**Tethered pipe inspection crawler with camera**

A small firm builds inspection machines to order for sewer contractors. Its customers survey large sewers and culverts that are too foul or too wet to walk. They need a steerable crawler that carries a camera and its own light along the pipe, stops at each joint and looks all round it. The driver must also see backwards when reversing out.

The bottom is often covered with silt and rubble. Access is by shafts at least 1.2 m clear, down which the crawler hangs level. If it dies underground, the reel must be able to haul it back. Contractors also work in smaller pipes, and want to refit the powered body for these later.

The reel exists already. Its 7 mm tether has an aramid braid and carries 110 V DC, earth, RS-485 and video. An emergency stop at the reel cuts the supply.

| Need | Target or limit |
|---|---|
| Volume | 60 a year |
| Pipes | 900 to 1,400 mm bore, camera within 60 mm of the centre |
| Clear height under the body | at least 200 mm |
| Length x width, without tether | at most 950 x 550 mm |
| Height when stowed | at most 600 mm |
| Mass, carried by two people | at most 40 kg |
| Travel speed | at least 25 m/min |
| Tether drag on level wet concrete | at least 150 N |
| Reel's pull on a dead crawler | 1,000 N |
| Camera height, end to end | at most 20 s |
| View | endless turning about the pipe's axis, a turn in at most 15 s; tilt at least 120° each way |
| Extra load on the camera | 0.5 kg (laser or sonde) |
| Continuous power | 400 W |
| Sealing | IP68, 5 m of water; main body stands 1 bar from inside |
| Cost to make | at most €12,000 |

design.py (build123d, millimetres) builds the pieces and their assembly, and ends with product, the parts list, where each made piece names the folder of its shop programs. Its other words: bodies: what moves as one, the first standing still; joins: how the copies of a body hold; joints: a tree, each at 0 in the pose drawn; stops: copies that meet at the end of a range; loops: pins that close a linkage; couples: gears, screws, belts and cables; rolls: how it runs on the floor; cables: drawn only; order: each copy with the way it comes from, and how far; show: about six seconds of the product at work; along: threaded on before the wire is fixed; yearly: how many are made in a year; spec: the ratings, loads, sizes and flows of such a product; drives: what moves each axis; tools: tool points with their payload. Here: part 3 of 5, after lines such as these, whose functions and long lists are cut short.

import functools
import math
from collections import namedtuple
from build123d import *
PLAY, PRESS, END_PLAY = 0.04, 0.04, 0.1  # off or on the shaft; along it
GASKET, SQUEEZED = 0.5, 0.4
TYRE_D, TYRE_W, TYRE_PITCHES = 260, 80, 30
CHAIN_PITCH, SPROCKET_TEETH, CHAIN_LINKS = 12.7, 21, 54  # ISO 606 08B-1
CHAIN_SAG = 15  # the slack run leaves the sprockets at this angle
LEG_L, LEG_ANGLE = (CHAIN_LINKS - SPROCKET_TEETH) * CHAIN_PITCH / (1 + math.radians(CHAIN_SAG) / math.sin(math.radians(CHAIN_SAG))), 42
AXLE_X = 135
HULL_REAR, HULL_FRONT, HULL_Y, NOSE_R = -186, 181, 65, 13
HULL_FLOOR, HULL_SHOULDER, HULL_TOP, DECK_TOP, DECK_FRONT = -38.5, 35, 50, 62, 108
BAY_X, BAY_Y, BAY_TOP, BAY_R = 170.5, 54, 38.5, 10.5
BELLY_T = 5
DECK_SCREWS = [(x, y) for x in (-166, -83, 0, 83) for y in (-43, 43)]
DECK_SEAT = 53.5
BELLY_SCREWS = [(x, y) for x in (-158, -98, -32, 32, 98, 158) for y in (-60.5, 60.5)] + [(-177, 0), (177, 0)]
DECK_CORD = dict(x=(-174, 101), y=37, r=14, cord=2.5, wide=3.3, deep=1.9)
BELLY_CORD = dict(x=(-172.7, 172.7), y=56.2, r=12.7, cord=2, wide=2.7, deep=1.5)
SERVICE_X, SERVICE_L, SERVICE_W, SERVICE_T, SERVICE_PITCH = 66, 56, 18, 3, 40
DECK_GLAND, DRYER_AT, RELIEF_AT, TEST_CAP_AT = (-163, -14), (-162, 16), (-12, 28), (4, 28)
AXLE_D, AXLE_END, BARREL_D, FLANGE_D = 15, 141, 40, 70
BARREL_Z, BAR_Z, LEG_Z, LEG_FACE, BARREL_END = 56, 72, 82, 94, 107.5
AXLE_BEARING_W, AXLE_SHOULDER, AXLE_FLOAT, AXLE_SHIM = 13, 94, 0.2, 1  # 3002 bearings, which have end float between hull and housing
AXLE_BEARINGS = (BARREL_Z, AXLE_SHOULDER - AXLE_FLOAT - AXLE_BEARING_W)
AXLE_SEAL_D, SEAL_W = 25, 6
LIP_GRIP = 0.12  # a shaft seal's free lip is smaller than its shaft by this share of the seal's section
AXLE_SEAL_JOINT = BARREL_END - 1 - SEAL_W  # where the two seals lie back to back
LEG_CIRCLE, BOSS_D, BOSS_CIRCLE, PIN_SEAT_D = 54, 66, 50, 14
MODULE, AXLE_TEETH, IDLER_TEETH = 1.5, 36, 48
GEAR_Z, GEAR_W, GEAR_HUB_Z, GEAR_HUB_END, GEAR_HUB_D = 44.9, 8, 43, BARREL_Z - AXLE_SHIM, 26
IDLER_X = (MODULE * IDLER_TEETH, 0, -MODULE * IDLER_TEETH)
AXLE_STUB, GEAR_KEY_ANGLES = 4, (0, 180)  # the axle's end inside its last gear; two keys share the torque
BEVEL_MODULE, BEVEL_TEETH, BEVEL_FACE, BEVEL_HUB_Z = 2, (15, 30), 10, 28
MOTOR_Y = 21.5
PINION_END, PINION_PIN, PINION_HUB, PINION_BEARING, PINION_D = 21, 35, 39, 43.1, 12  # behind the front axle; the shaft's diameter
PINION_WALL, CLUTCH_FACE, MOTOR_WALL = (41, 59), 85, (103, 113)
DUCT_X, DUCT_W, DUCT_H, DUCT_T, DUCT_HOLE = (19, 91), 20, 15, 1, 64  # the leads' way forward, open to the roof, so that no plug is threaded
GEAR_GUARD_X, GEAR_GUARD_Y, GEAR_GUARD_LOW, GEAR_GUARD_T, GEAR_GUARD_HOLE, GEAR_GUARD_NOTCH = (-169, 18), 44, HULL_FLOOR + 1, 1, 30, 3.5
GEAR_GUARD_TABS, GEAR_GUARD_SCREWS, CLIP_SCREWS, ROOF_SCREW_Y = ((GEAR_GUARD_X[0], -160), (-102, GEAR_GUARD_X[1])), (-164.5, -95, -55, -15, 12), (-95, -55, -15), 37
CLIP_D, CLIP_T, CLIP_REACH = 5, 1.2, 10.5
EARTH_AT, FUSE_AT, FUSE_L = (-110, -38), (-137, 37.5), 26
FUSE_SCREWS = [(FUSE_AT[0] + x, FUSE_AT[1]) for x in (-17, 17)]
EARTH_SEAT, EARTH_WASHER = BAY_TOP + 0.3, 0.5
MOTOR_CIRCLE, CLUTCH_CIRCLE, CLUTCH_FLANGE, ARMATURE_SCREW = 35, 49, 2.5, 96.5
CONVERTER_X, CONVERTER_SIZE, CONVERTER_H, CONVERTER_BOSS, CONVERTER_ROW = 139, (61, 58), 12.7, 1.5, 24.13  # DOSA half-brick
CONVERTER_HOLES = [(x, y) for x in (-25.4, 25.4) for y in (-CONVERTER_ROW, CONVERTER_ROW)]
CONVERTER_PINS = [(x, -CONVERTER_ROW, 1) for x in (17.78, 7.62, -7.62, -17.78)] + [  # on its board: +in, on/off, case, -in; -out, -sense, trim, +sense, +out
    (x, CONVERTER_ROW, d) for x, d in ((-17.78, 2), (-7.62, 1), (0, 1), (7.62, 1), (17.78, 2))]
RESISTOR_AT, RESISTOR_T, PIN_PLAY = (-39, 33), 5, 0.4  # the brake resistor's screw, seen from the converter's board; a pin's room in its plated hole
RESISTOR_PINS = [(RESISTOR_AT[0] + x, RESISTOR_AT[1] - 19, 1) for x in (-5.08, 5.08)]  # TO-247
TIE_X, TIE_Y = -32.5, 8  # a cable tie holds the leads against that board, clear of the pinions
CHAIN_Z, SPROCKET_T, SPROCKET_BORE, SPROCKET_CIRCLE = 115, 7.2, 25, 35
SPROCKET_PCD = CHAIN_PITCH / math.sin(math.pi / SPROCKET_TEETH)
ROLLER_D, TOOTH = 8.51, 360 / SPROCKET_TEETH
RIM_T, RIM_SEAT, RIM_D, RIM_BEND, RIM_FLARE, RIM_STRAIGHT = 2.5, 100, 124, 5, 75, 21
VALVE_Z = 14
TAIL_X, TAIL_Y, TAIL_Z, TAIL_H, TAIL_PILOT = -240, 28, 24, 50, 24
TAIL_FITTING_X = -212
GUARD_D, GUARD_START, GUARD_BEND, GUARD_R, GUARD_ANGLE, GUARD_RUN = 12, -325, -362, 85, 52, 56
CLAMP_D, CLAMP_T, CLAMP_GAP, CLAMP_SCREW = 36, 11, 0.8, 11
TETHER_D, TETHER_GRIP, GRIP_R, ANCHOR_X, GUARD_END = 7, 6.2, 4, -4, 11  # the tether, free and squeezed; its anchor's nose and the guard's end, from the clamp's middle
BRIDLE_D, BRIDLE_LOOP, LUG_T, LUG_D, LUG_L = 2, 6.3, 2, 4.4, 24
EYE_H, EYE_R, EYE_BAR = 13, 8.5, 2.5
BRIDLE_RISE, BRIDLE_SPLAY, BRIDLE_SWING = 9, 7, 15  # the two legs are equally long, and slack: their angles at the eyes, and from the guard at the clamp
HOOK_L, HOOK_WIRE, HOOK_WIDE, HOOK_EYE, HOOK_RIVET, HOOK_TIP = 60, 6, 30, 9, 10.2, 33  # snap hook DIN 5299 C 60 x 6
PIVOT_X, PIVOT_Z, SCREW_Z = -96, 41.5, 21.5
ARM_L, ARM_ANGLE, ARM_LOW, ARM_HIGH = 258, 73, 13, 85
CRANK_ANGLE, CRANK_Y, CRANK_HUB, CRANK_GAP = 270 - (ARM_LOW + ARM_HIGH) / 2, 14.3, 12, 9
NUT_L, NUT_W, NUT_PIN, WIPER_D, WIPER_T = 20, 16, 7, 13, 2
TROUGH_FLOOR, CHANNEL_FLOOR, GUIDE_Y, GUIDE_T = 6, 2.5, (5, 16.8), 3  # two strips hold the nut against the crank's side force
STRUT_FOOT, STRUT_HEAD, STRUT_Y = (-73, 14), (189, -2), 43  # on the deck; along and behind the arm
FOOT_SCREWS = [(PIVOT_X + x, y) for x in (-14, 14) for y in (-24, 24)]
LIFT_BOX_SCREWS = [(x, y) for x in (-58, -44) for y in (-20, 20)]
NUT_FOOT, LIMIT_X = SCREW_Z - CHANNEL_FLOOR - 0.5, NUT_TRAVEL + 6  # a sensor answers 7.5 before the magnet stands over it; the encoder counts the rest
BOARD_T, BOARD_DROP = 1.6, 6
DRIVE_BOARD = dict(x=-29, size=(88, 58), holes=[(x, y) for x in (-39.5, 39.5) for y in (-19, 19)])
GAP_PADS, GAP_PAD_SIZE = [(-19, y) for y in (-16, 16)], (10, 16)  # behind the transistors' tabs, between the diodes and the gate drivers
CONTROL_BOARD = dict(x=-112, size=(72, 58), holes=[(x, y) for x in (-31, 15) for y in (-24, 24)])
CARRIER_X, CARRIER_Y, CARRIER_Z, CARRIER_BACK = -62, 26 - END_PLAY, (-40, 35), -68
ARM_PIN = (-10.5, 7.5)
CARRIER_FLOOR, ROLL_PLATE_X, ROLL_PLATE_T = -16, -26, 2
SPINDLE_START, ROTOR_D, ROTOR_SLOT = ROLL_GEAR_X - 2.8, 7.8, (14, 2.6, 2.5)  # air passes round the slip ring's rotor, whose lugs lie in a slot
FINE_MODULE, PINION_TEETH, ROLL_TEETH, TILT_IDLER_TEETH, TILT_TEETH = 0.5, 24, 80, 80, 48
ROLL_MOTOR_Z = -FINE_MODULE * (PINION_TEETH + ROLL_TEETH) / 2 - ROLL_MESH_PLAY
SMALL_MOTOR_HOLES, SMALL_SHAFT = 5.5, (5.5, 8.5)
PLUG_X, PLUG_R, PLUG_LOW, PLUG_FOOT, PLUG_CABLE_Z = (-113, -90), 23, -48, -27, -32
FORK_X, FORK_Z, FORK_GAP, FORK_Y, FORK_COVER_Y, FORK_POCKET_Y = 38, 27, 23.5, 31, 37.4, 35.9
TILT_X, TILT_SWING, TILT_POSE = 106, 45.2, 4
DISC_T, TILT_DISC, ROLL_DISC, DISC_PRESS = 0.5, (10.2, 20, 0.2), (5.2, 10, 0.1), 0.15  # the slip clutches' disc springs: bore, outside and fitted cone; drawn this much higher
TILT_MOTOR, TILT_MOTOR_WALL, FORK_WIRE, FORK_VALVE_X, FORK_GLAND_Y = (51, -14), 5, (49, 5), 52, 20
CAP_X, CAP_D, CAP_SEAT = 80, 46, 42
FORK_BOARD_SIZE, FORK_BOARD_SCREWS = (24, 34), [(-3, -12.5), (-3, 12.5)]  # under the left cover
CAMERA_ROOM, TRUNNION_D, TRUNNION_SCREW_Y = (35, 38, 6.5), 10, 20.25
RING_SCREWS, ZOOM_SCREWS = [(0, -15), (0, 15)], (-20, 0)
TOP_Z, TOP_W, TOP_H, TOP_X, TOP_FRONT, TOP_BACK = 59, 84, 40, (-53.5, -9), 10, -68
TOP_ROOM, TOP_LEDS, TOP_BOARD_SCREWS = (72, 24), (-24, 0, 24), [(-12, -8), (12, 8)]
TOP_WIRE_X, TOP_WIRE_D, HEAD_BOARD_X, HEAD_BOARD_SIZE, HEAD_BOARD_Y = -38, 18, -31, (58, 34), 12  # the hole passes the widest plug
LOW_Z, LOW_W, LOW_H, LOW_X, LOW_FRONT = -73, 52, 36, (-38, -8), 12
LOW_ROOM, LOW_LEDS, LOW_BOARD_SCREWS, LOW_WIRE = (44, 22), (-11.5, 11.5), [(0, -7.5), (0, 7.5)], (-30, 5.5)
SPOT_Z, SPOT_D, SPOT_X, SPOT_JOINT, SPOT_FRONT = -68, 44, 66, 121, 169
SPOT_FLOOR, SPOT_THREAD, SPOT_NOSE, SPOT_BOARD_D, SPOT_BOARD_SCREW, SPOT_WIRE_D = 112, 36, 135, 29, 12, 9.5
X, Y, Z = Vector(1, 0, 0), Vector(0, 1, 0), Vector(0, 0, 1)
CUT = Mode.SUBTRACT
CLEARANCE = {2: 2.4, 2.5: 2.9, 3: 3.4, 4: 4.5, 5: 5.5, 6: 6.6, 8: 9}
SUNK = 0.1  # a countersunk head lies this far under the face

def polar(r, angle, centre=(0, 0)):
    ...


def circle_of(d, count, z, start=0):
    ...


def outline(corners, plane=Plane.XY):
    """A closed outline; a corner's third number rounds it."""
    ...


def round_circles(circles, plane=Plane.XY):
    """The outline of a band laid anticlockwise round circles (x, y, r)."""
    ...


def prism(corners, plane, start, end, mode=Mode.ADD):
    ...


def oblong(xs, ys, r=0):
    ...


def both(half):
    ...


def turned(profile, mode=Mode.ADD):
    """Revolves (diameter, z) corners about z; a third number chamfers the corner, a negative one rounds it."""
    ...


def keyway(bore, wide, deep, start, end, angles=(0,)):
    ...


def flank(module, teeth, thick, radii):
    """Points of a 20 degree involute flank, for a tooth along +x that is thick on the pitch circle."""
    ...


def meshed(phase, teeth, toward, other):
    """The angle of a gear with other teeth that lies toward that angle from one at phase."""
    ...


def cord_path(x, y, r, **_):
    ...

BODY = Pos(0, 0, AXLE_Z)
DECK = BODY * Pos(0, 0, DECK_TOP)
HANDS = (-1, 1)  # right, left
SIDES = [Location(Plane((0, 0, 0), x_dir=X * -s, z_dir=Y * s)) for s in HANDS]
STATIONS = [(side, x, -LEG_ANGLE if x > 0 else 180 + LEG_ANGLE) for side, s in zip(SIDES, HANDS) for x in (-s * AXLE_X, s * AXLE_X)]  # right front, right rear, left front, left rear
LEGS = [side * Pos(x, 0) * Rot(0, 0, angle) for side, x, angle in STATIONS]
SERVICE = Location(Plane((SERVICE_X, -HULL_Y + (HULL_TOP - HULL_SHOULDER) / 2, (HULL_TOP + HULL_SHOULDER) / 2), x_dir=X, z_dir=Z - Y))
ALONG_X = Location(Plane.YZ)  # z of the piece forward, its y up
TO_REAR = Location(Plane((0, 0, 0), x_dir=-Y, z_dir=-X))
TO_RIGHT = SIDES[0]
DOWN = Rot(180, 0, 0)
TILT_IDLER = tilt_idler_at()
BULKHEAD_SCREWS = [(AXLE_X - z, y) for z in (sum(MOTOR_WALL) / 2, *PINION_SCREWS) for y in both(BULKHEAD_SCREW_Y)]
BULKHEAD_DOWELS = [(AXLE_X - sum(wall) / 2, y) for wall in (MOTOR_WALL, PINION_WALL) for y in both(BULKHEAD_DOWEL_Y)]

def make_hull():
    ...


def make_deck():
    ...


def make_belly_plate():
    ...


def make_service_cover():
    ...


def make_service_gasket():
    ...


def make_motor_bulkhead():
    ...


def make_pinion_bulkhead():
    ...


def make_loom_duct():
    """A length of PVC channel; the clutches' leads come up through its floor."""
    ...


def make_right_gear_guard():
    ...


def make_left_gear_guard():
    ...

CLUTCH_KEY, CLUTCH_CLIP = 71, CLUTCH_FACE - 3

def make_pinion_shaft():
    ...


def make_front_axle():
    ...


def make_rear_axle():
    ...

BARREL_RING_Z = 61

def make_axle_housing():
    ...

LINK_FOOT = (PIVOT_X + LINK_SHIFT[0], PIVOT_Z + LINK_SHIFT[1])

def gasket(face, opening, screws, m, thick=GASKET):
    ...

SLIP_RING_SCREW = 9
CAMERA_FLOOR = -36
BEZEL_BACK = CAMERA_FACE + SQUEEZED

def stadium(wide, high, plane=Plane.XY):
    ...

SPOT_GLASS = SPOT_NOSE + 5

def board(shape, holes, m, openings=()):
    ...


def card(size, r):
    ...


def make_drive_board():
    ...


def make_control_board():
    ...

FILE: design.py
def make_converter_board():
    """Lies on the converter's pins; its ear takes those of the brake resistor."""
    (long, wide), back, (_, inner, _) = [size / 2 for size in CONVERTER_SIZE], TIE_X - 3.5, RESISTOR_PINS[0]
    ear = RESISTOR_AT[0] - 7.5
    shape = outline([(back, -wide, 2), (long, -wide, 2), (long, wide, 2), (ear, wide, 2), (ear, inner - 3, 2), (back, inner - 3, 2)])
    return board(shape, CONVERTER_HOLES, 3, [(x, y, d + PIN_PLAY) for x, y, d in CONVERTER_PINS + RESISTOR_PINS] + [(TIE_X, y, 3) for y in both(TIE_Y)])


def make_head_board():
    return board(card(HEAD_BOARD_SIZE, 2), [(x, 0) for x in both(HEAD_BOARD_Y)], 3)


def make_fork_board():
    return board(card(FORK_BOARD_SIZE, 3.2), FORK_BOARD_SCREWS, 2)


def circles(d, places=((0, 0),)):
    with BuildSketch() as discs:
        with Locations(*places):
            Circle(d / 2)
    return discs.sketch


TOP_BOARD_SIZE, LOW_BOARD_SIZE = (TOP_ROOM[0] - 2, TOP_ROOM[1] - 1.5), (LOW_ROOM[0] - 1, LOW_ROOM[1] - 1)
SPOT_BOARD_SCREWS = [(x, 0) for x in both(SPOT_BOARD_SCREW)]


def make_top_lamp_board():
    return board(stadium(*TOP_BOARD_SIZE), TOP_BOARD_SCREWS, 2)


def make_low_lamp_board():
    return board(stadium(*LOW_BOARD_SIZE), LOW_BOARD_SCREWS, 2)


def make_spot_board():
    return board(circles(SPOT_BOARD_D), SPOT_BOARD_SCREWS, 2)


def make_top_lamp_pad():
    """Each lamp's pad of heat-conducting silicone lies between the LEDs' copper and the lamp's metal."""
    return gasket(stadium(*TOP_BOARD_SIZE), circles(10, [(x, 0) for x in TOP_LEDS]), TOP_BOARD_SCREWS, 2)


def make_low_lamp_pad():
    return gasket(stadium(*LOW_BOARD_SIZE), circles(10, [(x, 0) for x in LOW_LEDS]), LOW_BOARD_SCREWS, 2)


def make_spot_pad():
    return gasket(circles(SPOT_BOARD_D), circles(SPOT_WIRE_D), SPOT_BOARD_SCREWS, 2)


def make_ring_board():
    return board(card((CAMERA_ROOM[0] - 1, CAMERA_ROOM[1] - 1), CAMERA_ROOM[2]), RING_SCREWS, 2, [(0, 0, 19)])


# ---- Standard parts
def hexagon(flats, start, end, mode=Mode.ADD):
    prism([polar(flats / math.sqrt(3), 60 * k) for k in range(6)], Plane.XY, start, end, mode)


def shank(m, length):
    return [(0, -length), (m, -length, 0.12 * m), (m, 0)]


@functools.cache
def make_cap_screw(m, length):  # ISO 4762
    head, key = {2: (3.8, 1.5), 3: (5.5, 2.5), 4: (7, 3), 5: (8.5, 4), 6: (10, 5), 8: (13, 6)}[m]
    with BuildPart() as screw:
        turned([*shank(m, length), (head, 0), (head, m, 0.1 * m), (0, m)])
        hexagon(key, 0.45 * m, m, CUT)
    return screw.part


@functools.cache
def make_button_screw(m, length):  # ISO 7380
    head, key = {3: (5.7, 2), 4: (7.6, 2.5), 5: (9.5, 3), 8: (14, 5)}[m]
    with BuildPart() as screw:
        high = 0.55 * m
        turned([*shank(m, length), (head, 0), (head, 0.15 * high), (0.85 * head, 0.5 * high, -m / 2), (0.45 * head, high), (0, high)])
        hexagon(key, 0.3 * high, high, CUT)
    return screw.part


@functools.cache
def make_sunk_screw(m, length):  # ISO 10642
    with BuildPart() as screw:
        turned([*shank(m, length)[:2], (m, -0.62 * m), (2.24 * m, 0), (0, 0)])
        hexagon({2.5: 1.5, 3: 2, 4: 2.5}[m], -0.44 * m, 0, CUT)
    return screw.part


@functools.cache
def make_set_screw(m, length):  # ISO 4026
    with BuildPart() as screw:
        turned([*shank(m, length), (0, 0)])
        hexagon(m / 2, -0.52 * m, 0, CUT)
    return screw.part


def make_lock_nut():  # ISO 7040 M5
    with BuildPart() as nut:
        hexagon(8, 0, 4.7)
        turned([(0, 4.7), (7.5, 4.7), (6.4, 6.2), (0, 6.2)])
        turned(oblong((0, 5), (0, 6.2)), CUT)
    return nut.part


@functools.cache
def make_shoulder_screw(d, length, m, thread):
    with BuildPart() as screw:
        turned([*shank(m, thread), (d - 0.03, 0), (d - 0.03, length), (d + 4, length), (d + 4, length + 3, 0.4), (0, length + 3)])
        hexagon(d / 2, length, length + 3, CUT)
    return screw.part


@functools.cache
def make_dowel(d, length):  # ISO 2338
    with BuildPart() as pin:
        turned([(0, 0), (d, 0, 0.3), (d, length, 0.3), (0, length)])
    return pin.part


def make_spring_pin(d, length):  # ISO 8748; a tenth larger when free, and drawn as a plain tube that is a little tight
    with BuildPart() as pin:
        turned([(d / 2, 0), (d + 0.04, 0, 0.3), (d + 0.04, length, 0.3), (d / 2, length)])
    return pin.part


@functools.cache
def make_ring(bore, outside, thick):
    """A washer or a disc."""
    with BuildPart() as ring:
        turned([(bore, 0), (outside, 0), (outside, thick), (bore, thick)])
    return ring.part


def make_disc_spring(bore, outside, cone):
    """DIN 2093, standing on its inner edge."""
    with BuildPart() as disc:
        rim = cone + DISC_PRESS
        turned([(bore, 0), (outside, rim), (outside, rim + DISC_T), (bore, DISC_T)])
    return disc.part


@functools.cache
def make_o_ring(bore, cord):
    with BuildPart() as ring:
        Torus((bore + cord) / 2, cord / 2)
    return ring.part


def make_cord(cord):
    with BuildPart() as ring:
        path = cord_path(**cord)
        with BuildSketch(Plane(path @ 0, z_dir=path % 0)):
            Circle(cord["cord"] / 2)
        sweep(path=path)
    return ring.part


BEARINGS = {"6002": (15, 32, 9, 20.4), "3002": (15, 32, 13, 20.4), "3001": (12, 28, 12, 17), "6803": (17, 26, 5, 19.9), "6800": (10, 19, 5, 12.9), "3201": (12, 32, 15.9, 18.4)}


@functools.cache
def make_inner_ring(name):
    bore, _, wide, land = BEARINGS[name]
    return make_ring(bore, land, wide)


@functools.cache
def make_outer_ring(name):
    """With the balls and shields, which stand back from the faces."""
    bore, outside, wide, land = BEARINGS[name]
    lip = outside - (land - bore)
    with BuildPart() as ring:
        turned([(land + 0.1, 0.3), (lip, 0.3), (lip, 0), (outside, 0), (outside, wide), (lip, wide), (lip, wide - 0.3), (land + 0.1, wide - 0.3)])
    return ring.part


@functools.cache
def make_lip_seal(shaft, outside, wide):
    """Its open side, at z = wide, faces the pressure."""
    with BuildPart() as seal:
        wall, lip = (outside - shaft) / 2.5, shaft - LIP_GRIP * (outside - shaft)
        turned([(shaft + wall / 2, 0), (outside, 0), (outside, wide, 0.3), (outside - wall, wide), (outside - wall, wide / 3), (shaft + wall, wide / 3), (shaft + wall, 0.85 * wide), (lip, 0.85 * wide), (lip, 0.6 * wide)])
    return seal.part


def make_twin_seal(shaft, outside, wide):
    """A lip each way: one keeps the air in, the other the water out."""
    with BuildPart() as seal:
        wall, lip = (outside - shaft) / 2.5, shaft - LIP_GRIP * (outside - shaft)
        half = [(shaft + wall / 2, 0.1), (lip, 0.25), (lip, 0.42), (shaft + wall, 0.42), (shaft + wall, 0.15), (outside - wall, 0.15), (outside - wall, 0.5), (outside, 0.5)]
        turned([(d, wide * (0.5 + share)) for d, share in half] + [(d, wide * (0.5 - share)) for d, share in half[::-1]])
    return seal.part


def make_cable_clip():
    """A P-clip, shut, about its screw; the leads run along y."""
    with BuildPart() as clip:
        with BuildSketch(Plane.XZ):
            add(outline(oblong((-CLIP_REACH, 5), (0, 2 * CLIP_T))))
            with Locations((-CLIP_REACH, CLIP_D / 2 + CLIP_T)):
                Circle(CLIP_D / 2 + CLIP_T)
                Circle(CLIP_D / 2, mode=CUT)
        extrude(amount=5, both=True)
        Cylinder(2.2, 4 * CLIP_T, mode=CUT)
        fillet(clip.edges().filter_by(Axis.Z).group_by(Axis.X)[-1], 4)
    return clip.part


def make_cable_tie():
    """Through two holes of a board and round the leads on it, with its tail cut off."""
    with BuildPart() as tie:
        loop = lambda off: oblong(both(TIE_Y + off), (-0.5 - off, BOARD_T + 4 + off), 0.7 + off)
        prism(loop(0.5), Plane.YZ, *both(1.25))
        prism(loop(-0.5), Plane.YZ, *both(1.25), CUT)
        prism(oblong(both(2.5), (BOARD_T + 3.5, BOARD_T + 7.1)), Plane.YZ, *both(2.35))
    return tie.part


TERMINAL_T, TERMINAL_L = 0.8, 14


def make_ring_terminal():
    with BuildPart() as terminal:
        with BuildSketch():
            Circle(4)
            Rectangle(TERMINAL_L, 3, align=(Align.MAX, Align.CENTER))
            Circle(2.15, mode=CUT)
        extrude(amount=TERMINAL_T)
        with BuildSketch(Plane.YZ.offset(-TERMINAL_L)):
            with Locations((0, 1.9)):
                Circle(1.8)
        extrude(amount=6)
    return terminal.part


def make_bush(bore, length, flange):
    """A flanged composite bush; the flange stands on z = 0."""
    with BuildPart() as bush:
        turned([(bore, 1 - length), (bore + 2, 1 - length, 0.3), (bore + 2, 0), (flange, 0), (flange, 1), (bore, 1, 0.3)])
    return bush.part


@functools.cache
def make_circlip(root, edge, thick):
    """DIN 471 or 472, sprung into its groove: from the groove's root to its free edge, with two lugs."""
    with BuildPart() as clip:
        lug = root + 1.5 * (edge - root)
        with BuildSketch():
            Circle(max(root, edge) / 2)
            Circle(min(root, edge) / 2, mode=CUT)
            with BuildSketch(mode=Mode.ADD):
                Circle(max(root, lug) / 2)
                Circle(min(root, lug) / 2, mode=CUT)
                Rectangle(8, 2 * root, align=(Align.CENTER, Align.MAX), mode=Mode.INTERSECT)
            Rectangle(2, 2 * root, align=(Align.CENTER, Align.MAX), mode=CUT)
        extrude(amount=thick)
    return clip.part


def make_spiral_ring(root, edge, thick):
    """A retaining ring without lugs; its two turns are drawn as one open ring"""
    with BuildPart() as ring:
        turned([(edge, 0), (root, 0), (root, thick), (edge, thick)])
        prism(oblong(both(1), (-root, 0)), Plane.XY, 0, thick, CUT)
    return ring.part


@functools.cache
def make_key(wide, length):
    """DIN 6885 A, lying along z on the floor x = 0."""
    with BuildPart() as key:
        with BuildSketch(Plane.YZ):
            SlotOverall(length, wide, rotation=90)
        extrude(amount=wide)
    return key.part


def make_square_key(wide, length):
    """DIN 6885 B, lying along z on the floor x = 0."""
    with BuildPart() as key:
        Box(wide, wide, length, align=(Align.MIN, Align.CENTER, Align.CENTER))
    return key.part


@functools.cache
def make_standoff(length, stud):
    """M3, 5.5 across flats; with a stud below z = 0, or tapped right through."""
    with BuildPart() as post:
        hexagon(5.5, 0, length)
        if stud:
            turned([*shank(3, stud), (0, 0)])
        turned(oblong((0, 3), (1 if stud else 0, length)), CUT)
    return post.part


def make_eye_bolt():
    with BuildPart() as bolt:
        turned([*shank(6, 9), (10, 0), (10, 3), (6, 6), (0, 6)])
        with Locations(Location((0, 0, EYE_H), (90, 0, 0))):
            Torus(EYE_R, EYE_BAR)
    return bolt.part


def make_bridle_terminal():
    """An eye that is swaged on the bridle's wire, which leaves along x."""
    with BuildPart() as terminal:
        with BuildSketch():
            Circle(5)
            Rectangle(10, LUG_D - 1, align=(Align.MIN, Align.CENTER))
            Circle(2.65, mode=CUT)
        extrude(amount=LUG_T)
        with BuildSketch(Plane.YZ.offset(8)):
            with Locations((0, LUG_D / 2 + 0.1)):
                Circle(LUG_D / 2)
        extrude(amount=LUG_L - 8)
        with BuildSketch(Plane.YZ.offset(12)):
            with Locations((0, LUG_D / 2 + 0.1)):
                Circle(BRIDLE_D / 2)
        extrude(amount=LUG_L, mode=CUT)
    return terminal.part


FERRULE_L = 9


def make_ferrule():
    """Pressed on both legs of the wire's loop, which run along z."""
    with BuildPart() as ferrule:
        with BuildSketch():
            SlotCenterToCenter(BRIDLE_D, BRIDLE_D + 2.2)
            SlotCenterToCenter(BRIDLE_D, BRIDLE_D, mode=CUT)
        extrude(amount=FERRULE_L)
    return ferrule.part

HOOK_ENDS = ((HOOK_EYE + HOOK_WIRE) / 2, (HOOK_WIDE - HOOK_WIRE) / 2)  # radii of the narrow and the wide end, to the wire's middle
HOOK_BOW = (HOOK_ENDS[0] - HOOK_ENDS[1], HOOK_L - 1.5 * HOOK_WIRE - HOOK_ENDS[1])  # the middle of the wide end


def make_snap_hook():
    """In the plane y = 0; the bridle's loop bears in its narrow end at the origin."""
    with BuildPart() as hook:
        (small, big), w = HOOK_ENDS, HOOK_WIRE
        turn = 180 + 2 * math.degrees(math.atan2(big - small, HOOK_BOW[1] - HOOK_EYE / 2))
        with BuildLine(Plane.XZ):
            Line((small, HOOK_TIP), (small, HOOK_BOW[1]))
            top = CenterArc(HOOK_BOW, big, 0, turn)
            end = CenterArc((0, HOOK_EYE / 2), small, turn, 360 - turn)
            Line(top @ 1, end @ 0)
            Line(end @ 1, (small, HOOK_RIVET + w / 2))
        with BuildSketch(Plane((small, 0, HOOK_RIVET + w / 2))):
            Circle(w / 2)
        sweep()
        with Locations(*[(small, y, z) for y in both(0.68 * w) for z in (HOOK_RIVET + w / 4, HOOK_TIP - w / 10)]):  # both ends are flattened, to go into the gate's forks
            Box(2 * w, w, 2 * w, mode=CUT)
        with Locations(Location((small, 0, HOOK_RIVET), (90, 0, 0))):
            Cylinder(0.95, w, mode=CUT)
    return hook.part


def make_snap_gate():
    with BuildPart() as gate:
        w, long = HOOK_WIRE, HOOK_TIP - HOOK_RIVET
        with Locations((HOOK_ENDS[0], 0, HOOK_RIVET)):
            with Locations((0, 0, -w / 2)):
                Cylinder(w / 2, long + 1.3 * w, align=(Align.CENTER, Align.CENTER, Align.MIN))
            with Locations((0, 0, 0), (0, 0, long + 0.6 * w)):
                Box(2 * w, 0.4 * w, 1.5 * w, mode=CUT)
            Cylinder(0.9, w, rotation=(90, 0, 0))
    return gate.part


def make_gap_pad():
    with BuildPart() as pad:
        Box(*GAP_PAD_SIZE, BOARD_DROP + 0.6)
    return pad.part


@functools.cache
def make_fitting(m, thread, flats, d, high, bore=0):
    """A screw-in valve, cap or gland: thread, hexagon and a round top."""
    with BuildPart() as fitting:
        turned([*shank(m, thread), (d, 0), (d, high, -min(d / 5, 6)), (0, high)])
        if flats:
            hexagon(flats, 0, min(0.3 * high, 4))
        if bore:
            turned(oblong((0, bore), (-thread, high)), CUT)
    return fitting.part


def make_well_plug():
    with BuildPart() as plug:
        turned([(0, -7), (16, -7, 0.8), (16, 0), (0, 0)])
        hexagon(8, -4.5, 0, CUT)
    return plug.part


def make_grommet():
    with BuildPart() as grommet:
        turned([(6, -4), (9.2, -4), (9.2, 0), (11, 0), (11, 2, 0.8), (6, 2)])
    return grommet.part


def make_tether_socket():
    with BuildPart() as socket:
        turned([(0, -14), (24, -14, 1), (24, 0), (30, 0), (30, 44, 1), (20, 44), (20, 30), (0, 30)])
        hexagon(36, 0, 22)
    return socket.part


def make_tether_plug():
    """From the tail block's rear face: lock ring and cone."""
    with BuildPart() as plug:
        turned([(30, 32), (44, 32, 1.5), (44, 47, 1.5), (33, 47), (33, 52), (17, 95, 1), (GUARD_D, 95), (GUARD_D, TAIL_X - GUARD_START), (0, TAIL_X - GUARD_START), (0, 32), (19.8, 32), (19.8, 44), (30, 44)])
        with PolarLocations(23, 12):
            Cylinder(2.5, 100, mode=CUT)
    return plug.part


def guard_path():
    """From the plug's cone, along -x and down."""
    with BuildLine(Plane.XZ) as path:
        Line((GUARD_START, 0), (GUARD_BEND, 0))
        bend = CenterArc((GUARD_BEND, -GUARD_R), GUARD_R, 90, GUARD_ANGLE)
        PolarLine(bend @ 1, GUARD_RUN - GUARD_END, 180 + GUARD_ANGLE)
    return path.wire()


def make_bend_guard():
    with BuildPart() as guard:
        with BuildSketch(Plane.YZ.offset(GUARD_START)):
            Circle(GUARD_D / 2)
            Circle(3.7, mode=CUT)
        sweep(path=guard_path())
    return guard.part


def make_head_socket():
    with BuildPart() as socket:
        turned([(0, -5.5), (20, -5.5, 0.8), (20, 0), (24, 0), (24, 14, 0.8), (16, 14), (16, 6), (0, 6)])
        hexagon(25, 0, 3)
    return socket.part


def make_head_plug():
    """From the carrier's back: coupling nut and insert."""
    with BuildPart() as plug:
        face = CARRIER_BACK - PLUG_X[1]
        turned([(24, 6), (34, 6, 1.5), (34, face - 1, 1.5), (24, face - 1), (24, face), (20, face), (20, face + 8, 0.8), (0, face + 8), (0, 7), (15.8, 7), (15.8, 14), (24, 14)])
        with PolarLocations(18, 10):
            Cylinder(2, 2 * face, mode=CUT)
    return plug.part


# ---- Tyre and chain
TREAD_DEPTH = 4.5


def tyre_section(off):
    """The casing's outline, off under the floor of the tread."""
    r, w, seat, bead = TYRE_D / 2 - TREAD_DEPTH - off, TYRE_W / 2 - 0.5 - off, RIM_SEAT / 2 + off, 27 - off
    with BuildSketch(Plane.XZ) as section:
        with BuildLine():
            shoulder, heel = (r - 22, 0.92 * w), (RIM_D / 2 + 1.5, bead + 1.5)
            half = [Polyline((r, 0.22 * w), (r - 7.5, 0.58 * w), shoulder), ThreePointArc(shoulder, (87, w), heel), Polyline(heel, (seat + 4, bead - 1.6), (seat, bead - 6))]
            mirror(half, Plane.XZ)
            Line((r, -0.22 * w), (r, 0.22 * w))
            Line((seat, 6 - bead), (seat, bead - 6))
        make_face()
    return section.sketch


def make_tyre():
    with BuildPart() as tyre:
        revolve(tyre_section(0), Axis.Z)
        revolve(tyre_section(4.5), Axis.Z, mode=CUT)
        turned(oblong((RIM_SEAT - 2, RIM_SEAT + 12), both(18)), CUT)  # open between the beads
        hexagon_block = [(-12, 0), (-9, -6), (9, -6), (12, 0), (9, 6), (-9, 6)]
        rows = [((TYRE_D / 2 + 0.5, 0), 0, 0, hexagon_block)]  # the middle of a block's top, its lean, its place in the pitch and its outline
        for s in HANDS:
            rows += [((125.5, s * 16.8), s * 27, 0.5, hexagon_block), ((113, s * 32), s * 47, 0, [(-10, -s * 8), (10, -s * 8), (9, s * 4), (4, s * 8), (-4, s * 8), (-9, s * 4)])]
        blocks, crown = [], Solid.make_cylinder(TYRE_D / 2, TYRE_W, Plane.XY.offset(-TYRE_W / 2).rotated((0, 0, 180)))
        for (r, z), lean, shift, corners in rows:
            top = Plane((r, 0, z), x_dir=Y, z_dir=Vector(*polar(1, lean)).rotate(Axis.X, 90))
            block = Solid.extrude(outline(corners, top).face(), top.z_dir * -(TREAD_DEPTH + 2.2)) & crown
            blocks += [block.rotate(Axis.Z, (k + shift + 0.2) * 360 / TYRE_PITCHES) for k in range(TYRE_PITCHES)]
        add(blocks)
    return tyre.part


VALVE_R = RIM_SEAT / 2 - 11


def make_inner_tube():
    """Blown up hard against the casing."""
    with BuildPart() as tube:
        revolve(tyre_section(4.3), Axis.Z)
        with Locations(Location((VALVE_R - 4, 0, VALVE_Z), (0, 90, 0))):
            Cylinder(4.5, 21, align=(Align.CENTER, Align.CENTER, Align.MIN))
        revolve(tyre_section(6.3), Axis.Z, mode=CUT)
        with Locations((VALVE_R, 0, VALVE_Z)):
            Cylinder(3, 6, align=(Align.CENTER, Align.CENTER, Align.MIN), mode=CUT)
    return tube.part


def make_valve_stem():
    with BuildPart() as stem:
        turned([(0, 0), (6, 0), (6, 5), (7.7, 5), (7.7, 20, 0.4), (0, 20)])
    return stem.part


def make_valve_cap():
    with BuildPart() as cap:
        turned([(7.7, 15), (10, 15), (9, 26, 1), (0, 26), (0, 20), (7.7, 20)])
    return cap.part


def chain_pin(step):
    """Where a pin lies, so many pitches from the top of the upper sprocket: taut run, wheel's sprocket, slack run, upper sprocket."""
    r, sag = SPROCKET_PCD / 2, math.radians(CHAIN_SAG)
    run, wrap = LEG_L / CHAIN_PITCH, (180 - CHAIN_SAG) / TOOTH
    if step < run:
        return Vector(step * CHAIN_PITCH, r)
    if step < run + wrap:
        return Vector(polar(r, 90 - (step - run) * TOOTH, (LEG_L, 0)))
    if step < CHAIN_LINKS - wrap:
        share = (step - run - wrap) / (CHAIN_LINKS - run - 2 * wrap)
        return Vector(polar(r + LEG_L / 2 / math.sin(sag), CHAIN_SAG * (1 - 2 * share) - 90, (LEG_L / 2, LEG_L / 2 / math.tan(sag))))
    return Vector(polar(r, 90 + (CHAIN_LINKS - step) * TOOTH))


def chain_plates(inner, outer):
    for start in (-outer / 2, inner / 2):
        with BuildSketch(Plane.XY.offset(start)) as plate:
            SlotCenterToCenter(CHAIN_PITCH, 11.8)
            with GridLocations(0, 9.4 + CHAIN_PITCH, 1, 2):
                Circle(CHAIN_PITCH / 2, mode=CUT)
        extrude(plate.sketch, (outer - inner) / 2)


def make_chain():
    with BuildPart() as inner:
        chain_plates(7.75, 11.3)
        with GridLocations(CHAIN_PITCH, 0, 2, 1):
            Cylinder(ROLLER_D / 2, 7.75)
            Cylinder(2.3, 12, mode=CUT)
    with BuildPart() as outer:
        chain_plates(11.4, 14.5)
        with GridLocations(CHAIN_PITCH, 0, 2, 1):
            Cylinder(2.2, 17)
    pins = [chain_pin(step) for step in range(CHAIN_LINKS + 1)]
    places = [Location((p + q) / 2, (0, 0, math.degrees(math.atan2(q.Y - p.Y, q.X - p.X)))) for p, q in zip(pins, pins[1:])]
    return Part(Compound([(outer if k % 2 else inner).part.solid().moved(place) for k, place in enumerate(places)]).wrapped)


# ---- Drives and other units, but for the gas springs
def bevel(teeth, mate, shift, hub):
    """A straight bevel gear with its apex at the origin and a tooth along +x; hub: its turned outline behind and inside the teeth."""
    m, cone = BEVEL_MODULE, math.atan2(teeth, mate)
    reach, virtual = m * math.hypot(teeth, mate) / 2, teeth / math.cos(cone)
    small, pitch = 1 - BEVEL_FACE / reach, m * virtual / 2
    on_cone = lambda up, across=0: Vector(reach * math.sin(cone) + up * math.cos(cone), across, reach * math.cos(cone) - up * math.sin(cone))
    root = (shift - 1.25) * m
    heel, toe = on_cone(root), on_cone(root) * small
    turned([(2 * toe.X, toe.Z), (2 * heel.X, heel.Z), *hub(heel, toe)])
    side = flank(m, virtual, m * (math.pi / 2 + 2 * shift * math.tan(math.radians(20))) - 0.15, [pitch + root, pitch + shift * m, pitch + (1 + shift) * m])
    ends = []
    for k in (0.995, small + 0.005):
        left, right = [[on_cone(u - pitch, s * v) * k for u, v in side] for s in (1, -1)]
        sunk = [on_cone(side[0][0] - pitch - 0.5, s * side[0][1]) * k for s in (1, -1)]
        ends.append(Wire([Edge.make_three_point_arc(*left), Edge.make_line(left[2], right[2]), Edge.make_three_point_arc(*right[::-1]), *Wire.make_polygon([right[0], sunk[1], sunk[0], left[0]], close=False).edges()]))
    tooth = Solid.make_loft(ends, ruled=True)
    add([tooth.rotate(Axis.Z, k * 360 / teeth) for k in range(teeth)])


def make_bevel_pinion():
    with BuildPart() as pinion:
        bevel(*BEVEL_TEETH, 0.3, lambda heel, toe: [(22, heel.Z + 0.8), (22, PINION_HUB, 0.4), (10, PINION_HUB), (10, toe.Z)])
        with Locations((0, 0, PINION_PIN)):
            Cylinder(2, 24, rotation=(0, 90, 0), mode=CUT)
    return pinion.part


def make_bevel_wheel():
    with BuildPart() as wheel:
        front, back = BEVEL_HUB_Z - MOTOR_Y, GEAR_HUB_Z - MOTOR_Y
        bevel(*BEVEL_TEETH[::-1], -0.3, lambda heel, toe: [(2 * heel.X - 3, back), (AXLE_D, back), (AXLE_D, front), (25, front), (25, toe.Z)])
        keyway(AXLE_D, 5, 2.3, front, back, GEAR_KEY_ANGLES)
    return wheel.part


def make_gearmotor(steps, boss, shaft, holes, m, deep):
    """The case of a gearmotor: (diameter, length) steps down from its face at z = 0."""
    with BuildPart() as case:
        profile, z = [(shaft + 0.2, -deep), (shaft + 0.2, boss[1]), (boss[0], boss[1]), (boss[0], 0)], 0
        for d, length in steps:
            profile += [(d, z), (d, z - length)]
            z -= length
        turned([*profile, (0, z), (0, -deep)])
        with Locations(*holes):
            Cylinder(m / 2, 2 * deep, mode=CUT)
    return case.part


def make_motor_shaft(d, flat, cut, length, deep):
    with BuildPart() as shaft:
        turned([(0, -deep), (d, -deep), (d, length, 0.06 * d), (0, length)])
        prism(oblong((flat - d / 2, d), both(d)), Plane.XY, length - cut, length, CUT)
    return shaft.part


TRAVEL_MOTOR = dict(steps=[(42, 58), (40, 71), (32, 12)], boss=(27.95, 2), shaft=12, holes=circle_of(MOTOR_CIRCLE, 4, 0, 45), m=4, deep=8)
LIFT_GEARMOTOR = dict(steps=[(28, 37), (27.7, 43), (24, 8)], boss=(16, 2), shaft=6, holes=circle_of(22, 4, 0, 45), m=3, deep=5)
SMALL_MOTOR = dict(steps=[(16, 21), (15.6, 11), (13, 4)], boss=(6, 1), shaft=3, holes=circle_of(2 * SMALL_MOTOR_HOLES, 2, 0), m=2, deep=4)


def make_clutch_coil():
    with BuildPart() as coil:
        face = PINION_WALL[1]
        prism(oblong(both(21), both(21), 1), Plane.XY, face, face + CLUTCH_FLANGE)
        turned(oblong((0, 41.5), (face, CLUTCH_FACE - 6)))
        turned([(0, face), (26, face), (26, face + 0.5), (20.5, face + 0.5), (20.5, CLUTCH_FACE), (0, CLUTCH_FACE)], CUT)
        with Locations(*circle_of(CLUTCH_CIRCLE, 4, face, 45)):
            Cylinder(CLEARANCE[3] / 2, 2 * CLUTCH_FLANGE, mode=CUT)
    return coil.part


def clutch_dogs(play, mode):
    with BuildSketch(Plane.XY.offset(CLUTCH_FACE)) as dogs:
        with PolarLocations(17.5, 8):
            Rectangle(6 + play, 6 + play)
    extrude(dogs.sketch, 1.2 + play, mode=mode)


def make_clutch_rotor():
    with BuildPart() as rotor:
        start = PINION_WALL[1]
        turned([(PINION_D, start), (18, start), (18, start + 1), (20, start + 1), (20, CLUTCH_FACE - 5.7), (42, CLUTCH_FACE - 5.7), (42, CLUTCH_FACE), (22, CLUTCH_FACE), (22, CLUTCH_CLIP),
                (PINION_D, CLUTCH_CLIP)])
        keyway(PINION_D, 4, 1.8, start, CLUTCH_CLIP)
        clutch_dogs(0, Mode.ADD)
    return rotor.part


def make_clutch_armature():
    with BuildPart() as armature:
        back = MOTOR_WALL[0] - 1.5
        turned([(0, CLUTCH_FACE), (42, CLUTCH_FACE), (42, CLUTCH_FACE + 6), (24, CLUTCH_FACE + 6), (24, back, 0.5), (0, back)])
        clutch_dogs(0.06, CUT)
        with BuildSketch(Plane.XY.offset(CLUTCH_FACE)):
            Circle(6)
            with Locations((8, 0)):
                Rectangle(6, 12, mode=CUT)
        extrude(amount=back - CLUTCH_FACE, mode=CUT)
        with Locations(Location((0, 0, ARMATURE_SCREW), (0, 90, 0))):  # the hub's set screw
            Cylinder(2, 12, align=(Align.CENTER, Align.CENTER, Align.MIN), mode=CUT)
    return armature.part


def make_fuse_holder():
    with BuildPart() as holder:
        prism(oblong(both(21), both(5), 2), Plane.XY, 0, 2)
        prism(oblong(both(FUSE_L / 2), both(5), 1), Plane.XY, 2, 11)
        with Locations(*[(x - FUSE_AT[0], 0) for x, _ in FUSE_SCREWS]):
            Cylinder(CLEARANCE[3] / 2, 4, mode=CUT)
    return holder.part


def solder_pins(pins, start):
    for x, y, d in pins:
        with BuildSketch(Plane.XY.offset(start)) as pin:
            with Locations((x, y)):
                Circle(d / 2)
        extrude(pin.sketch, BOARD_T + 1.2 - start)


def make_converter():
    """Its four bosses stand on its board, at z = 0."""
    with BuildPart() as brick:
        prism(oblong(*[both(size / 2) for size in CONVERTER_SIZE], 2), Plane.XY, -CONVERTER_H - CONVERTER_BOSS, -CONVERTER_BOSS)
        with Locations(*CONVERTER_HOLES):
            Cylinder(3, CONVERTER_BOSS, align=(Align.CENTER, Align.CENTER, Align.MAX))
            Cylinder(1.7, 3 * CONVERTER_H, mode=CUT)
        solder_pins(CONVERTER_PINS, -CONVERTER_BOSS)
    return brick.part


def make_brake_resistor():
    """Lies on the roof beside the converter, with its legs bent down into the converter's board."""
    with BuildPart() as resistor:
        (x, y), roof = RESISTOR_AT, -CONVERTER_H - CONVERTER_BOSS
        prism(oblong((x - 7.9, x + 7.9), (y - 15.4, y + 5.3)), Plane.XY, roof, roof + RESISTOR_T)
        with Locations((x, y, roof)):
            Cylinder(1.8, 2 * RESISTOR_T, mode=CUT)
        for u, v, _ in RESISTOR_PINS:
            prism(oblong((u - 0.7, u + 0.7), (v - 0.7, y)), Plane.XY, roof + 2.4, roof + 3)
        solder_pins(RESISTOR_PINS, roof + 3)
    return resistor.part


STRUT_L, STRUT_TUBE, STRUT_EYE = 220, 112, 16  # extended between the eyes; the tube; eye to shoulder


def strut_eye():
    extrude(round_circles([(0, 0, 6), (STRUT_EYE - 1, -4, 1), (STRUT_EYE - 1, 4, 1)]), 3, both=True)
    Cylinder(3.05, 6, mode=CUT)


def make_strut_eye():
    with BuildPart() as eye:
        strut_eye()
    return eye.part


def make_strut_tube():
    with BuildPart() as tube:
        revolve(outline([(STRUT_EYE, 0), (STRUT_EYE, 7.5, 2), (STRUT_EYE + STRUT_TUBE, 7.5, 1.5), (STRUT_EYE + STRUT_TUBE, 3), (STRUT_EYE + 6, 3), (STRUT_EYE + 6, 0)]), Axis.X)
    return tube.part


def make_strut_rod():
    with BuildPart() as rod:
        strut_eye()
        with BuildSketch(Plane.YZ.offset(STRUT_EYE)):
            Circle(2.95)
        extrude(amount=STRUT_L - 2 * STRUT_EYE - 70)
    return rod.part


def make_slip_ring_stator():
    with BuildPart() as stator:
        turned([(0, -22), (12.5, -22, 0.5), (12.5, -2), (24, -2), (24, 0), (8.2, 0), (8.2, -4), (0, -4)])
        with GridLocations(2 * SLIP_RING_SCREW, 0, 2, 1):
            Cylinder(1.2, 4, mode=CUT)
    return stator.part


def make_slip_ring_rotor():
    with BuildPart() as rotor:
        turned(oblong((0, ROTOR_D), (-3.9, 10.1)))
        lugs = SPINDLE_START - ROLL_PLATE_X
        prism(oblong(both(1.25), both(6), 1.2), Plane.XY, lugs + 0.2, lugs + ROTOR_SLOT[2] - 0.1)
    return rotor.part


def make_reflector():
    with BuildPart() as cone:
        foot, rim = SPOT_FLOOR + SQUEEZED + BOARD_T, SPOT_GLASS - 0.2
        turned([(17.5, foot), (19, foot), (19, foot + 2.5), (30, rim), (29, rim), (17.5, foot + 1)])
    return cone.part


ZOOM_PLUG_Y = 9


def make_zoom_module():
    with BuildPart() as module:
        floor = -CAMERA_ROOM[1] / 2
        prism(oblong(both(15), (floor, 15), 5), Plane.YZ, CAMERA_FLOOR + 2, 11)
        prism(oblong((ZOOM_PLUG_Y, 15), both(6)), Plane.YZ, CAMERA_FLOOR, 7, CUT)  # the bay of its plug
        with BuildSketch(Plane.YZ.offset(11)):
            Circle(9)
        extrude(amount=21)
        with Locations(*[(x, 0, floor) for x in ZOOM_SCREWS]):
            Cylinder(1.25, 12, mode=CUT)
    return module.part


# ---- Places
def put(piece, frames, places=(Pos(),)):
    """A copy of the piece at each place of each frame."""
    return [frame * place * piece for frame in frames for place in places]


def spots(points, turn=Rot()):
    return [Pos(*p) * turn for p in points]


def at_z(*levels, turn=Rot()):
    return [Pos(0, 0, z) * turn for z in levels]


def spin(angle):
    return Rot(0, 0, angle)


def bearing_angle(a, b):
    return math.degrees(math.atan2(b[1] - a[1], b[0] - a[0]))


FLANKS = [BODY * side for side in SIDES]
LEG_FRAMES = [BODY * leg for leg in LEGS]
LEG_UP = [math.copysign(1, x) for _, x, _ in STATIONS]  # the side of each leg on which its chain is taut
SPROCKET_ANGLES = [angle + 90 * up + 5 * TOOTH * (up < 0) for (_, _, angle), up in zip(STATIONS, LEG_UP)]
AXLE_ANGLES = [round(a) for a in SPROCKET_ANGLES]
AXLES = [BODY * side * Pos(x, 0) * spin(a) for (side, x, _), a in zip(STATIONS, AXLE_ANGLES)]
UPPER_SPROCKETS = [BODY * side * Pos(x, 0, CHAIN_Z) * spin(a) for (side, x, _), a in zip(STATIONS, SPROCKET_ANGLES)]
STUBS = [leg * Pos(LEG_L, 0) for leg in LEG_FRAMES]
WHEELS = [stub * spin(up * (90 + LEG_L / CHAIN_PITCH % 1 * TOOTH) + k * TOOTH) for stub, up, k in zip(STUBS, LEG_UP, (-8, 3, 9, 3))]
IDLER_ANGLES = [meshed(AXLE_ANGLES[0], AXLE_TEETH, 180, IDLER_TEETH)]
for _ in IDLER_X[1:]:
    IDLER_ANGLES.append(meshed(IDLER_ANGLES[-1], IDLER_TEETH, 180, IDLER_TEETH))
IDLERS = [flank_frame * Pos(x, 0) * spin(a) for flank_frame in FLANKS for x, a in zip(IDLER_X, IDLER_ANGLES)]
PINS = [flank_frame * Pos(x, 0) for flank_frame in FLANKS for x in IDLER_X]
DRIVE_LINE = BODY * Pos(AXLE_X, 0, 0) * TO_REAR
DRIVES = [BODY * Location(Plane((AXLE_X, s * MOTOR_Y, 0), x_dir=Y * s, z_dir=-X)) for s in HANDS]
PINIONS = [drive * spin(180 / BEVEL_TEETH[0] - (a - toward) * BEVEL_TEETH[1] / BEVEL_TEETH[0]) for drive, a, toward in zip(DRIVES, AXLE_ANGLES[::2], (180, 0))]
MOTOR_FACE = Pos(0, 0, MOTOR_WALL[1]) * DOWN

TETHER = BODY * Pos(0, 0, TAIL_Z)
TAIL, TAIL_END = TETHER * Pos(HULL_REAR, 0, 0) * TO_REAR, TETHER * Pos(TAIL_X, 0, 0) * TO_REAR
CLAMP_AT = polar(GUARD_RUN, 180 + GUARD_ANGLE, polar(GUARD_R, 90 + GUARD_ANGLE, (GUARD_BEND, -GUARD_R)))
CLAMP = TETHER * TO_RIGHT * Pos(*CLAMP_AT) * spin(GUARD_ANGLE)
CLAMP_HALVES = [CLAMP, CLAMP * DOWN]


def bridle(half, s):
    """The places of a bridle leg's terminal on the clamp, of its loop and of its snap hook; the loop's x runs along the leg."""
    leg = TETHER * Pos(TAIL_FITTING_X, s * (TAIL_Y + EYE_H), 0) * spin(s * BRIDLE_SPLAY) * Pos(-EYE_R, 0) * Rot(0, -BRIDLE_RISE, 0)
    narrow = (0, HOOK_EYE / 2)
    centre = leg * Pos(EYE_BAR + END_PLAY + HOOK_WIRE / 2 - HOOK_ENDS[1] - math.dist(narrow, HOOK_BOW), 0)
    loop = centre * Pos(BRIDLE_D / 2 + END_PLAY - HOOK_EYE / 2 - BRIDLE_LOOP, 0)
    return half * Pos(0, CLAMP_SCREW, CLAMP_T) * spin(-BRIDLE_SWING), loop, centre * Rot(180, bearing_angle(narrow, HOOK_BOW), 0) * Pos(0, 0, -HOOK_EYE / 2)


TERMINALS, BRIDLE_LOOPS, HOOKS = zip(*[bridle(half, s) for half, s in zip(CLAMP_HALVES, HANDS)])
FERRULE_X = -26

UPRIGHT = DECK * TO_RIGHT  # x forward, y up, z to the right
ARM = UPRIGHT * Pos(PIVOT_X, PIVOT_Z) * spin(ARM_ANGLE)
LINKS = UPRIGHT * Pos(*LINK_FOOT) * spin(ARM_ANGLE)
SCREW_AXIS = DECK * Pos(0, 0, SCREW_Z) * ALONG_X
NUT_X = PIVOT_X + (PIVOT_Z - SCREW_Z) * math.tan(math.radians(ARM_ANGLE + CRANK_ANGLE - 270))
NUT = UPRIGHT * Pos(NUT_X, SCREW_Z)
SHOES = [NUT * spin(ARM_ANGLE + CRANK_ANGLE) * side * Pos(0, 0, NUT_W / 2 + END_PLAY) for side in (Rot(), DOWN)]
STRUT_TOP = polar(math.hypot(*STRUT_HEAD), ARM_ANGLE + bearing_angle((0, 0), STRUT_HEAD), (PIVOT_X, PIVOT_Z))
STRUT_ANGLE = bearing_angle(STRUT_FOOT, STRUT_TOP)
OUTWARD = [Rot(), DOWN]  # to the right and to the left, in a frame whose z is to the right
EAR = polar(ARM_L, ARM_ANGLE, (PIVOT_X, PIVOT_Z))
HEAD = DECK * Pos(EAR[0] - ARM_PIN[0], 0, EAR[1] - ARM_PIN[1])
ROLL = HEAD * ALONG_X
HEAD_BACK = HEAD * Pos(CARRIER_BACK, 0, 0) * TO_REAR
ROLL_PLATE = ROLL * Pos(0, 0, ROLL_PLATE_X)
ROLL_MOTOR = ROLL_PLATE * Pos(0, ROLL_MOTOR_Z) * spin(90)
ROLL_PINION = ROLL_PLATE * Pos(0, ROLL_MOTOR_Z) * spin(meshed(0, ROLL_TEETH, -90, PINION_TEETH))
CHEEK_SIDE = HEAD * TO_RIGHT
FORK_SIDES = [CHEEK_SIDE * turn for turn in OUTWARD]
CAMERA = HEAD * Pos(TILT_X, 0, 0) * Rot(0, TILT_POSE, 0)
TRUNNIONS = [CAMERA * TO_RIGHT * turn for turn in OUTWARD]
TILT_IDLER_ANGLE = meshed(-TILT_POSE, TILT_TEETH, bearing_angle((TILT_X, 0), TILT_IDLER), TILT_IDLER_TEETH)
TILT_MOTOR_FACE = CHEEK_SIDE * Pos(*TILT_MOTOR, FORK_Y - TILT_MOTOR_WALL)
TILT_PINION = TILT_MOTOR_FACE * spin(meshed(TILT_IDLER_ANGLE, TILT_IDLER_TEETH, bearing_angle(TILT_IDLER, TILT_MOTOR), PINION_TEETH))
TOP, LOW, SPOT = HEAD * Pos(0, 0, TOP_Z), HEAD * Pos(0, 0, LOW_Z), HEAD * Pos(0, 0, SPOT_Z) * ALONG_X
HEAD_BOARD = TOP * Pos(HEAD_BOARD_X, 0, 8 - TOP_ROOM[1] / 2) * spin(90)
BOARD_Z = HULL_TOP - BOARD_DROP
DRIVE_CARD, CONTROL_CARD = [BODY * Pos(b["x"], 0, BOARD_Z) * DOWN for b in (DRIVE_BOARD, CONTROL_BOARD)]
CONVERTER_CARD = BODY * Pos(CONVERTER_X, 0, BAY_TOP - CONVERTER_H - CONVERTER_BOSS) * DOWN
UNDER_TABS, CLIPS = BODY * Pos(0, 0, BAY_TOP - GEAR_GUARD_T), [(x, ROOF_SCREW_Y) for x in CLIP_SCREWS]
TOP_CARD, LOW_CARD = [lamp * ALONG_X * Pos(0, 0, x - BOARD_T) for lamp, x in ((TOP, TOP_X[1]), (LOW, LOW_X[1]))]
RING_CARD, SPOT_CARD = CAMERA * ALONG_X * Pos(0, 0, BEZEL_BACK - BOARD_T), SPOT * Pos(0, 0, SPOT_FLOOR + SQUEEZED)
FORK_CARD = HEAD * SIDES[1] * Pos(-CAP_X, 0, FORK_Y - BOARD_T)
BOARD_POSTS = [(b["x"] + x, y) for b in (DRIVE_BOARD, CONTROL_BOARD) for x, y in b["holes"]]
LIFT_SCREWS = FOOT_SCREWS + LIFT_BOX_SCREWS
GUIDES = [DECK * Pos(PIVOT_X, 0, TROUGH_FLOOR) * spin(angle) for angle in (180, 0)]
GASKET_IN = (GASKET - SQUEEZED) / 2


def across(x, points):
    """Places on a face across the head, with z forward."""
    return [Pos(x, *p) * ALONG_X for p in points]


def backward(x, points):
    return [Pos(x, *p) * TO_REAR for p in points]


if __name__ == "__main__":
    clip_15, clip_12, clip_10 = make_circlip(14.3, 18.5, 1), make_circlip(11.5, 15, 1), make_circlip(9.6, 13, 1)
    small_motor, small_shaft = make_gearmotor(**SMALL_MOTOR), make_motor_shaft(2.98, 2.49, 7, SMALL_SHAFT[1], 3.9)
    assembly = Compound(children=[
        BODY * make_hull(),  # Hull-1
        BODY * make_deck(),  # Deck-1
        BODY * Pos(0, 0, HULL_TOP + DECK_CORD["deep"] / 2) * make_cord(DECK_CORD),  # Deck seal-1
        *put(make_cap_screw(4, 10), [BODY], spots((*p, DECK_SEAT) for p in DECK_SCREWS)),  # Deck screw
        BODY * Pos(0, 0, HULL_FLOOR) * make_belly_plate(),  # Belly plate-1
        BODY * Pos(0, 0, HULL_FLOOR - BELLY_CORD["deep"] / 2) * make_cord(BELLY_CORD),  # Belly seal-1
        *put(make_sunk_screw(3, 10), [BODY], spots([(*p, HULL_FLOOR - BELLY_T + SUNK) for p in BELLY_SCREWS], DOWN)),  # Belly screw
        BODY * SERVICE * Pos(0, 0, -GASKET_IN) * make_service_gasket(),  # Service gasket-1
        BODY * SERVICE * Pos(0, 0, SQUEEZED) * make_service_cover(),  # Service cover-1
        *put(make_button_screw(3, 8), [BODY * SERVICE], spots((x, 0, SERVICE_T + SQUEEZED) for x in both(SERVICE_PITCH / 2))),  # Service screw
        BODY * SERVICE * Pos(0, 0, SERVICE_T + SQUEEZED) * make_button_screw(5, 6),  # Grease plug-1
        DECK * Pos(*DECK_GLAND) * make_fitting(12, 8, 15, 14, 21, 6.2),  # Deck gland-1
        DECK * Pos(*DRYER_AT) * make_fitting(16, 10, 0, 30, 58),  # Dryer cartridge-1
        DECK * Pos(*RELIEF_AT) * make_fitting(8, 8, 11, 10, 26),  # Relief valve-1
        DECK * Pos(*TEST_CAP_AT) * make_fitting(8, 8, 0, 12, 24),  # Pressure sensor-1
        CONVERTER_CARD * make_converter(),  # Converter-1
        CONVERTER_CARD * make_converter_board(),  # Converter board-1
        CONVERTER_CARD * make_brake_resistor(),  # Brake resistor-1
        CONVERTER_CARD * Pos(*RESISTOR_AT, RESISTOR_T - CONVERTER_H - CONVERTER_BOSS) * make_button_screw(3, 10),  # Resistor screw-1
        CONVERTER_CARD * Pos(TIE_X, 0) * make_cable_tie(),  # Cable tie-1
        *put(make_cap_screw(3, 20), [CONVERTER_CARD], spots((*p, BOARD_T) for p in CONVERTER_HOLES)),  # Converter screw
        BODY * Pos(*FUSE_AT, BAY_TOP) * DOWN * make_fuse_holder(),  # Fuse holder-1
        *put(make_button_screw(3, 6), [BODY], spots([(*p, BAY_TOP - 2) for p in FUSE_SCREWS], DOWN)),  # Fuse holder screw
        DRIVE_CARD * make_drive_board(),  # Drive board-1
        *put(make_gap_pad(), [BODY], spots((*p, HULL_TOP - BOARD_DROP / 2) for p in GAP_PADS)),  # Gap pad
        CONTROL_CARD * make_control_board(),  # Control board-1
        *put(make_standoff(BOARD_DROP, 6), [BODY], spots([(*p, HULL_TOP) for p in BOARD_POSTS], DOWN)),  # Board post
        *put(make_button_screw(3, 6), [BODY], spots([(*p, BOARD_Z - BOARD_T) for p in BOARD_POSTS], DOWN)),  # Board screw
        *put(make_ring(0, 5, 10), [BODY], spots((PIVOT_X + x, 0, HULL_TOP) for x in both(LIMIT_X))),  # Limit sensor

        DRIVE_LINE * make_motor_bulkhead(),  # Motor bulkhead-1
        DRIVE_LINE * make_pinion_bulkhead(),  # Pinion bulkhead-1
        BODY * Pos(0, 0, BAY_TOP - DUCT_H - END_PLAY) * make_loom_duct(),  # Loom duct-1
        BODY * make_right_gear_guard(),  # Right gear guard-1
        BODY * make_left_gear_guard(),  # Left gear guard-1
        *put(make_button_screw(4, 6), [UNDER_TABS], spots([(x, y) for y in both(ROOF_SCREW_Y) for x in GEAR_GUARD_SCREWS if (x, y) not in CLIPS], DOWN)),  # Guard screw

        *put(make_cable_clip(), [UNDER_TABS], spots(CLIPS, spin(90) * DOWN)),  # Cable clip
        *put(make_button_screw(4, 10), [UNDER_TABS * Pos(0, 0, -2 * CLIP_T)], spots(CLIPS, DOWN)),  # Clip screw
        BODY * Pos(*EARTH_AT, EARTH_SEAT) * DOWN * make_ring(4.3, 8, EARTH_WASHER),  # Earth washer-1
        BODY * Pos(*EARTH_AT, EARTH_SEAT - EARTH_WASHER) * DOWN * make_ring_terminal(),  # Earth terminal-1
        BODY * Pos(*EARTH_AT, EARTH_SEAT - EARTH_WASHER - TERMINAL_T) * DOWN * make_cap_screw(4, 6),  # Earth screw-1
        *put(make_cap_screw(5, 16), [BODY], spots((*p, HULL_TOP - 5.5) for p in BULKHEAD_SCREWS)),  # Bulkhead screw
        *put(make_dowel(4, 18), [BODY], spots((*p, BAY_TOP - 7.5) for p in BULKHEAD_DOWELS)),  # Bulkhead dowel
        *put(make_gearmotor(**TRAVEL_MOTOR), DRIVES, [MOTOR_FACE]),  # Travel motor
        *put(make_motor_shaft(12, 11, 18, 26, 7.9), PINIONS, [MOTOR_FACE]),  # Travel motor shaft
        *put(make_cap_screw(4, 16), DRIVES, spots(circle_of(MOTOR_CIRCLE, 4, MOTOR_WALL[0], 45), DOWN)),  # Travel motor screw
        *put(make_clutch_coil(), DRIVES),  # Clutch coil
        *put(make_clutch_rotor(), PINIONS),  # Clutch rotor
        *put(make_clutch_armature(), PINIONS),  # Clutch armature
        *put(make_set_screw(4, 6), PINIONS, [Pos(11, 0, ARMATURE_SCREW) * Rot(0, 90, 0)]),  # Armature screw
        *put(make_cap_screw(3, 8), DRIVES, spots(circle_of(CLUTCH_CIRCLE, 4, PINION_WALL[1] + CLUTCH_FLANGE, 45))),  # Clutch screw
        *put(make_pinion_shaft(), PINIONS),  # Pinion shaft
        *put(make_key(4, 16), PINIONS, [Pos(PINION_D / 2 - 2.5, 0, CLUTCH_KEY)]),  # Clutch key
        *put(clip_12, PINIONS, at_z(CLUTCH_CLIP)),  # Clutch circlip
        *put(make_outer_ring("3201"), DRIVES, at_z(PINION_BEARING)),  # Pinion bearing outer
        *put(make_inner_ring("3201"), DRIVES, at_z(PINION_BEARING)),  # Pinion bearing inner
        *put(make_bevel_pinion(), PINIONS),  # Bevel pinion
        *put(make_spring_pin(4, 20), PINIONS, [Pos(-10, 0, PINION_PIN) * Rot(0, 90, 0)]),  # Pinion pin
        *put(make_bevel_wheel(), AXLES[::2], at_z(MOTOR_Y)),  # Bevel wheel

        *put(make_axle_housing(), LEG_FRAMES),  # Axle housing
        *put(make_o_ring(BARREL_D - 3, 2), LEG_FRAMES, at_z(BARREL_RING_Z)),  # Axle housing seal
        *put(make_sunk_screw(4, 12), LEG_FRAMES, spots(circle_of(LEG_CIRCLE, 4, BAR_Z - SUNK, 45))),  # Axle housing screw
        *put(make_lip_seal(AXLE_D, AXLE_SEAL_D, SEAL_W), LEG_FRAMES, [Pos(0, 0, AXLE_SEAL_JOINT) * turn for turn in (DOWN, Rot())]),  # Axle seal
        *put(make_outer_ring("3002"), LEG_FRAMES, at_z(*AXLE_BEARINGS)),  # Axle bearing outer
        *put(make_inner_ring("3002"), LEG_FRAMES, at_z(*AXLE_BEARINGS)),  # Axle bearing inner
        *put(make_ring(AXLE_D, 21, AXLE_SHIM), AXLES, at_z(GEAR_HUB_END)),  # Axle shim
        *put(make_front_axle(), AXLES[::2]),  # Front axle
        *put(make_rear_axle(), AXLES[1::2]),  # Rear axle
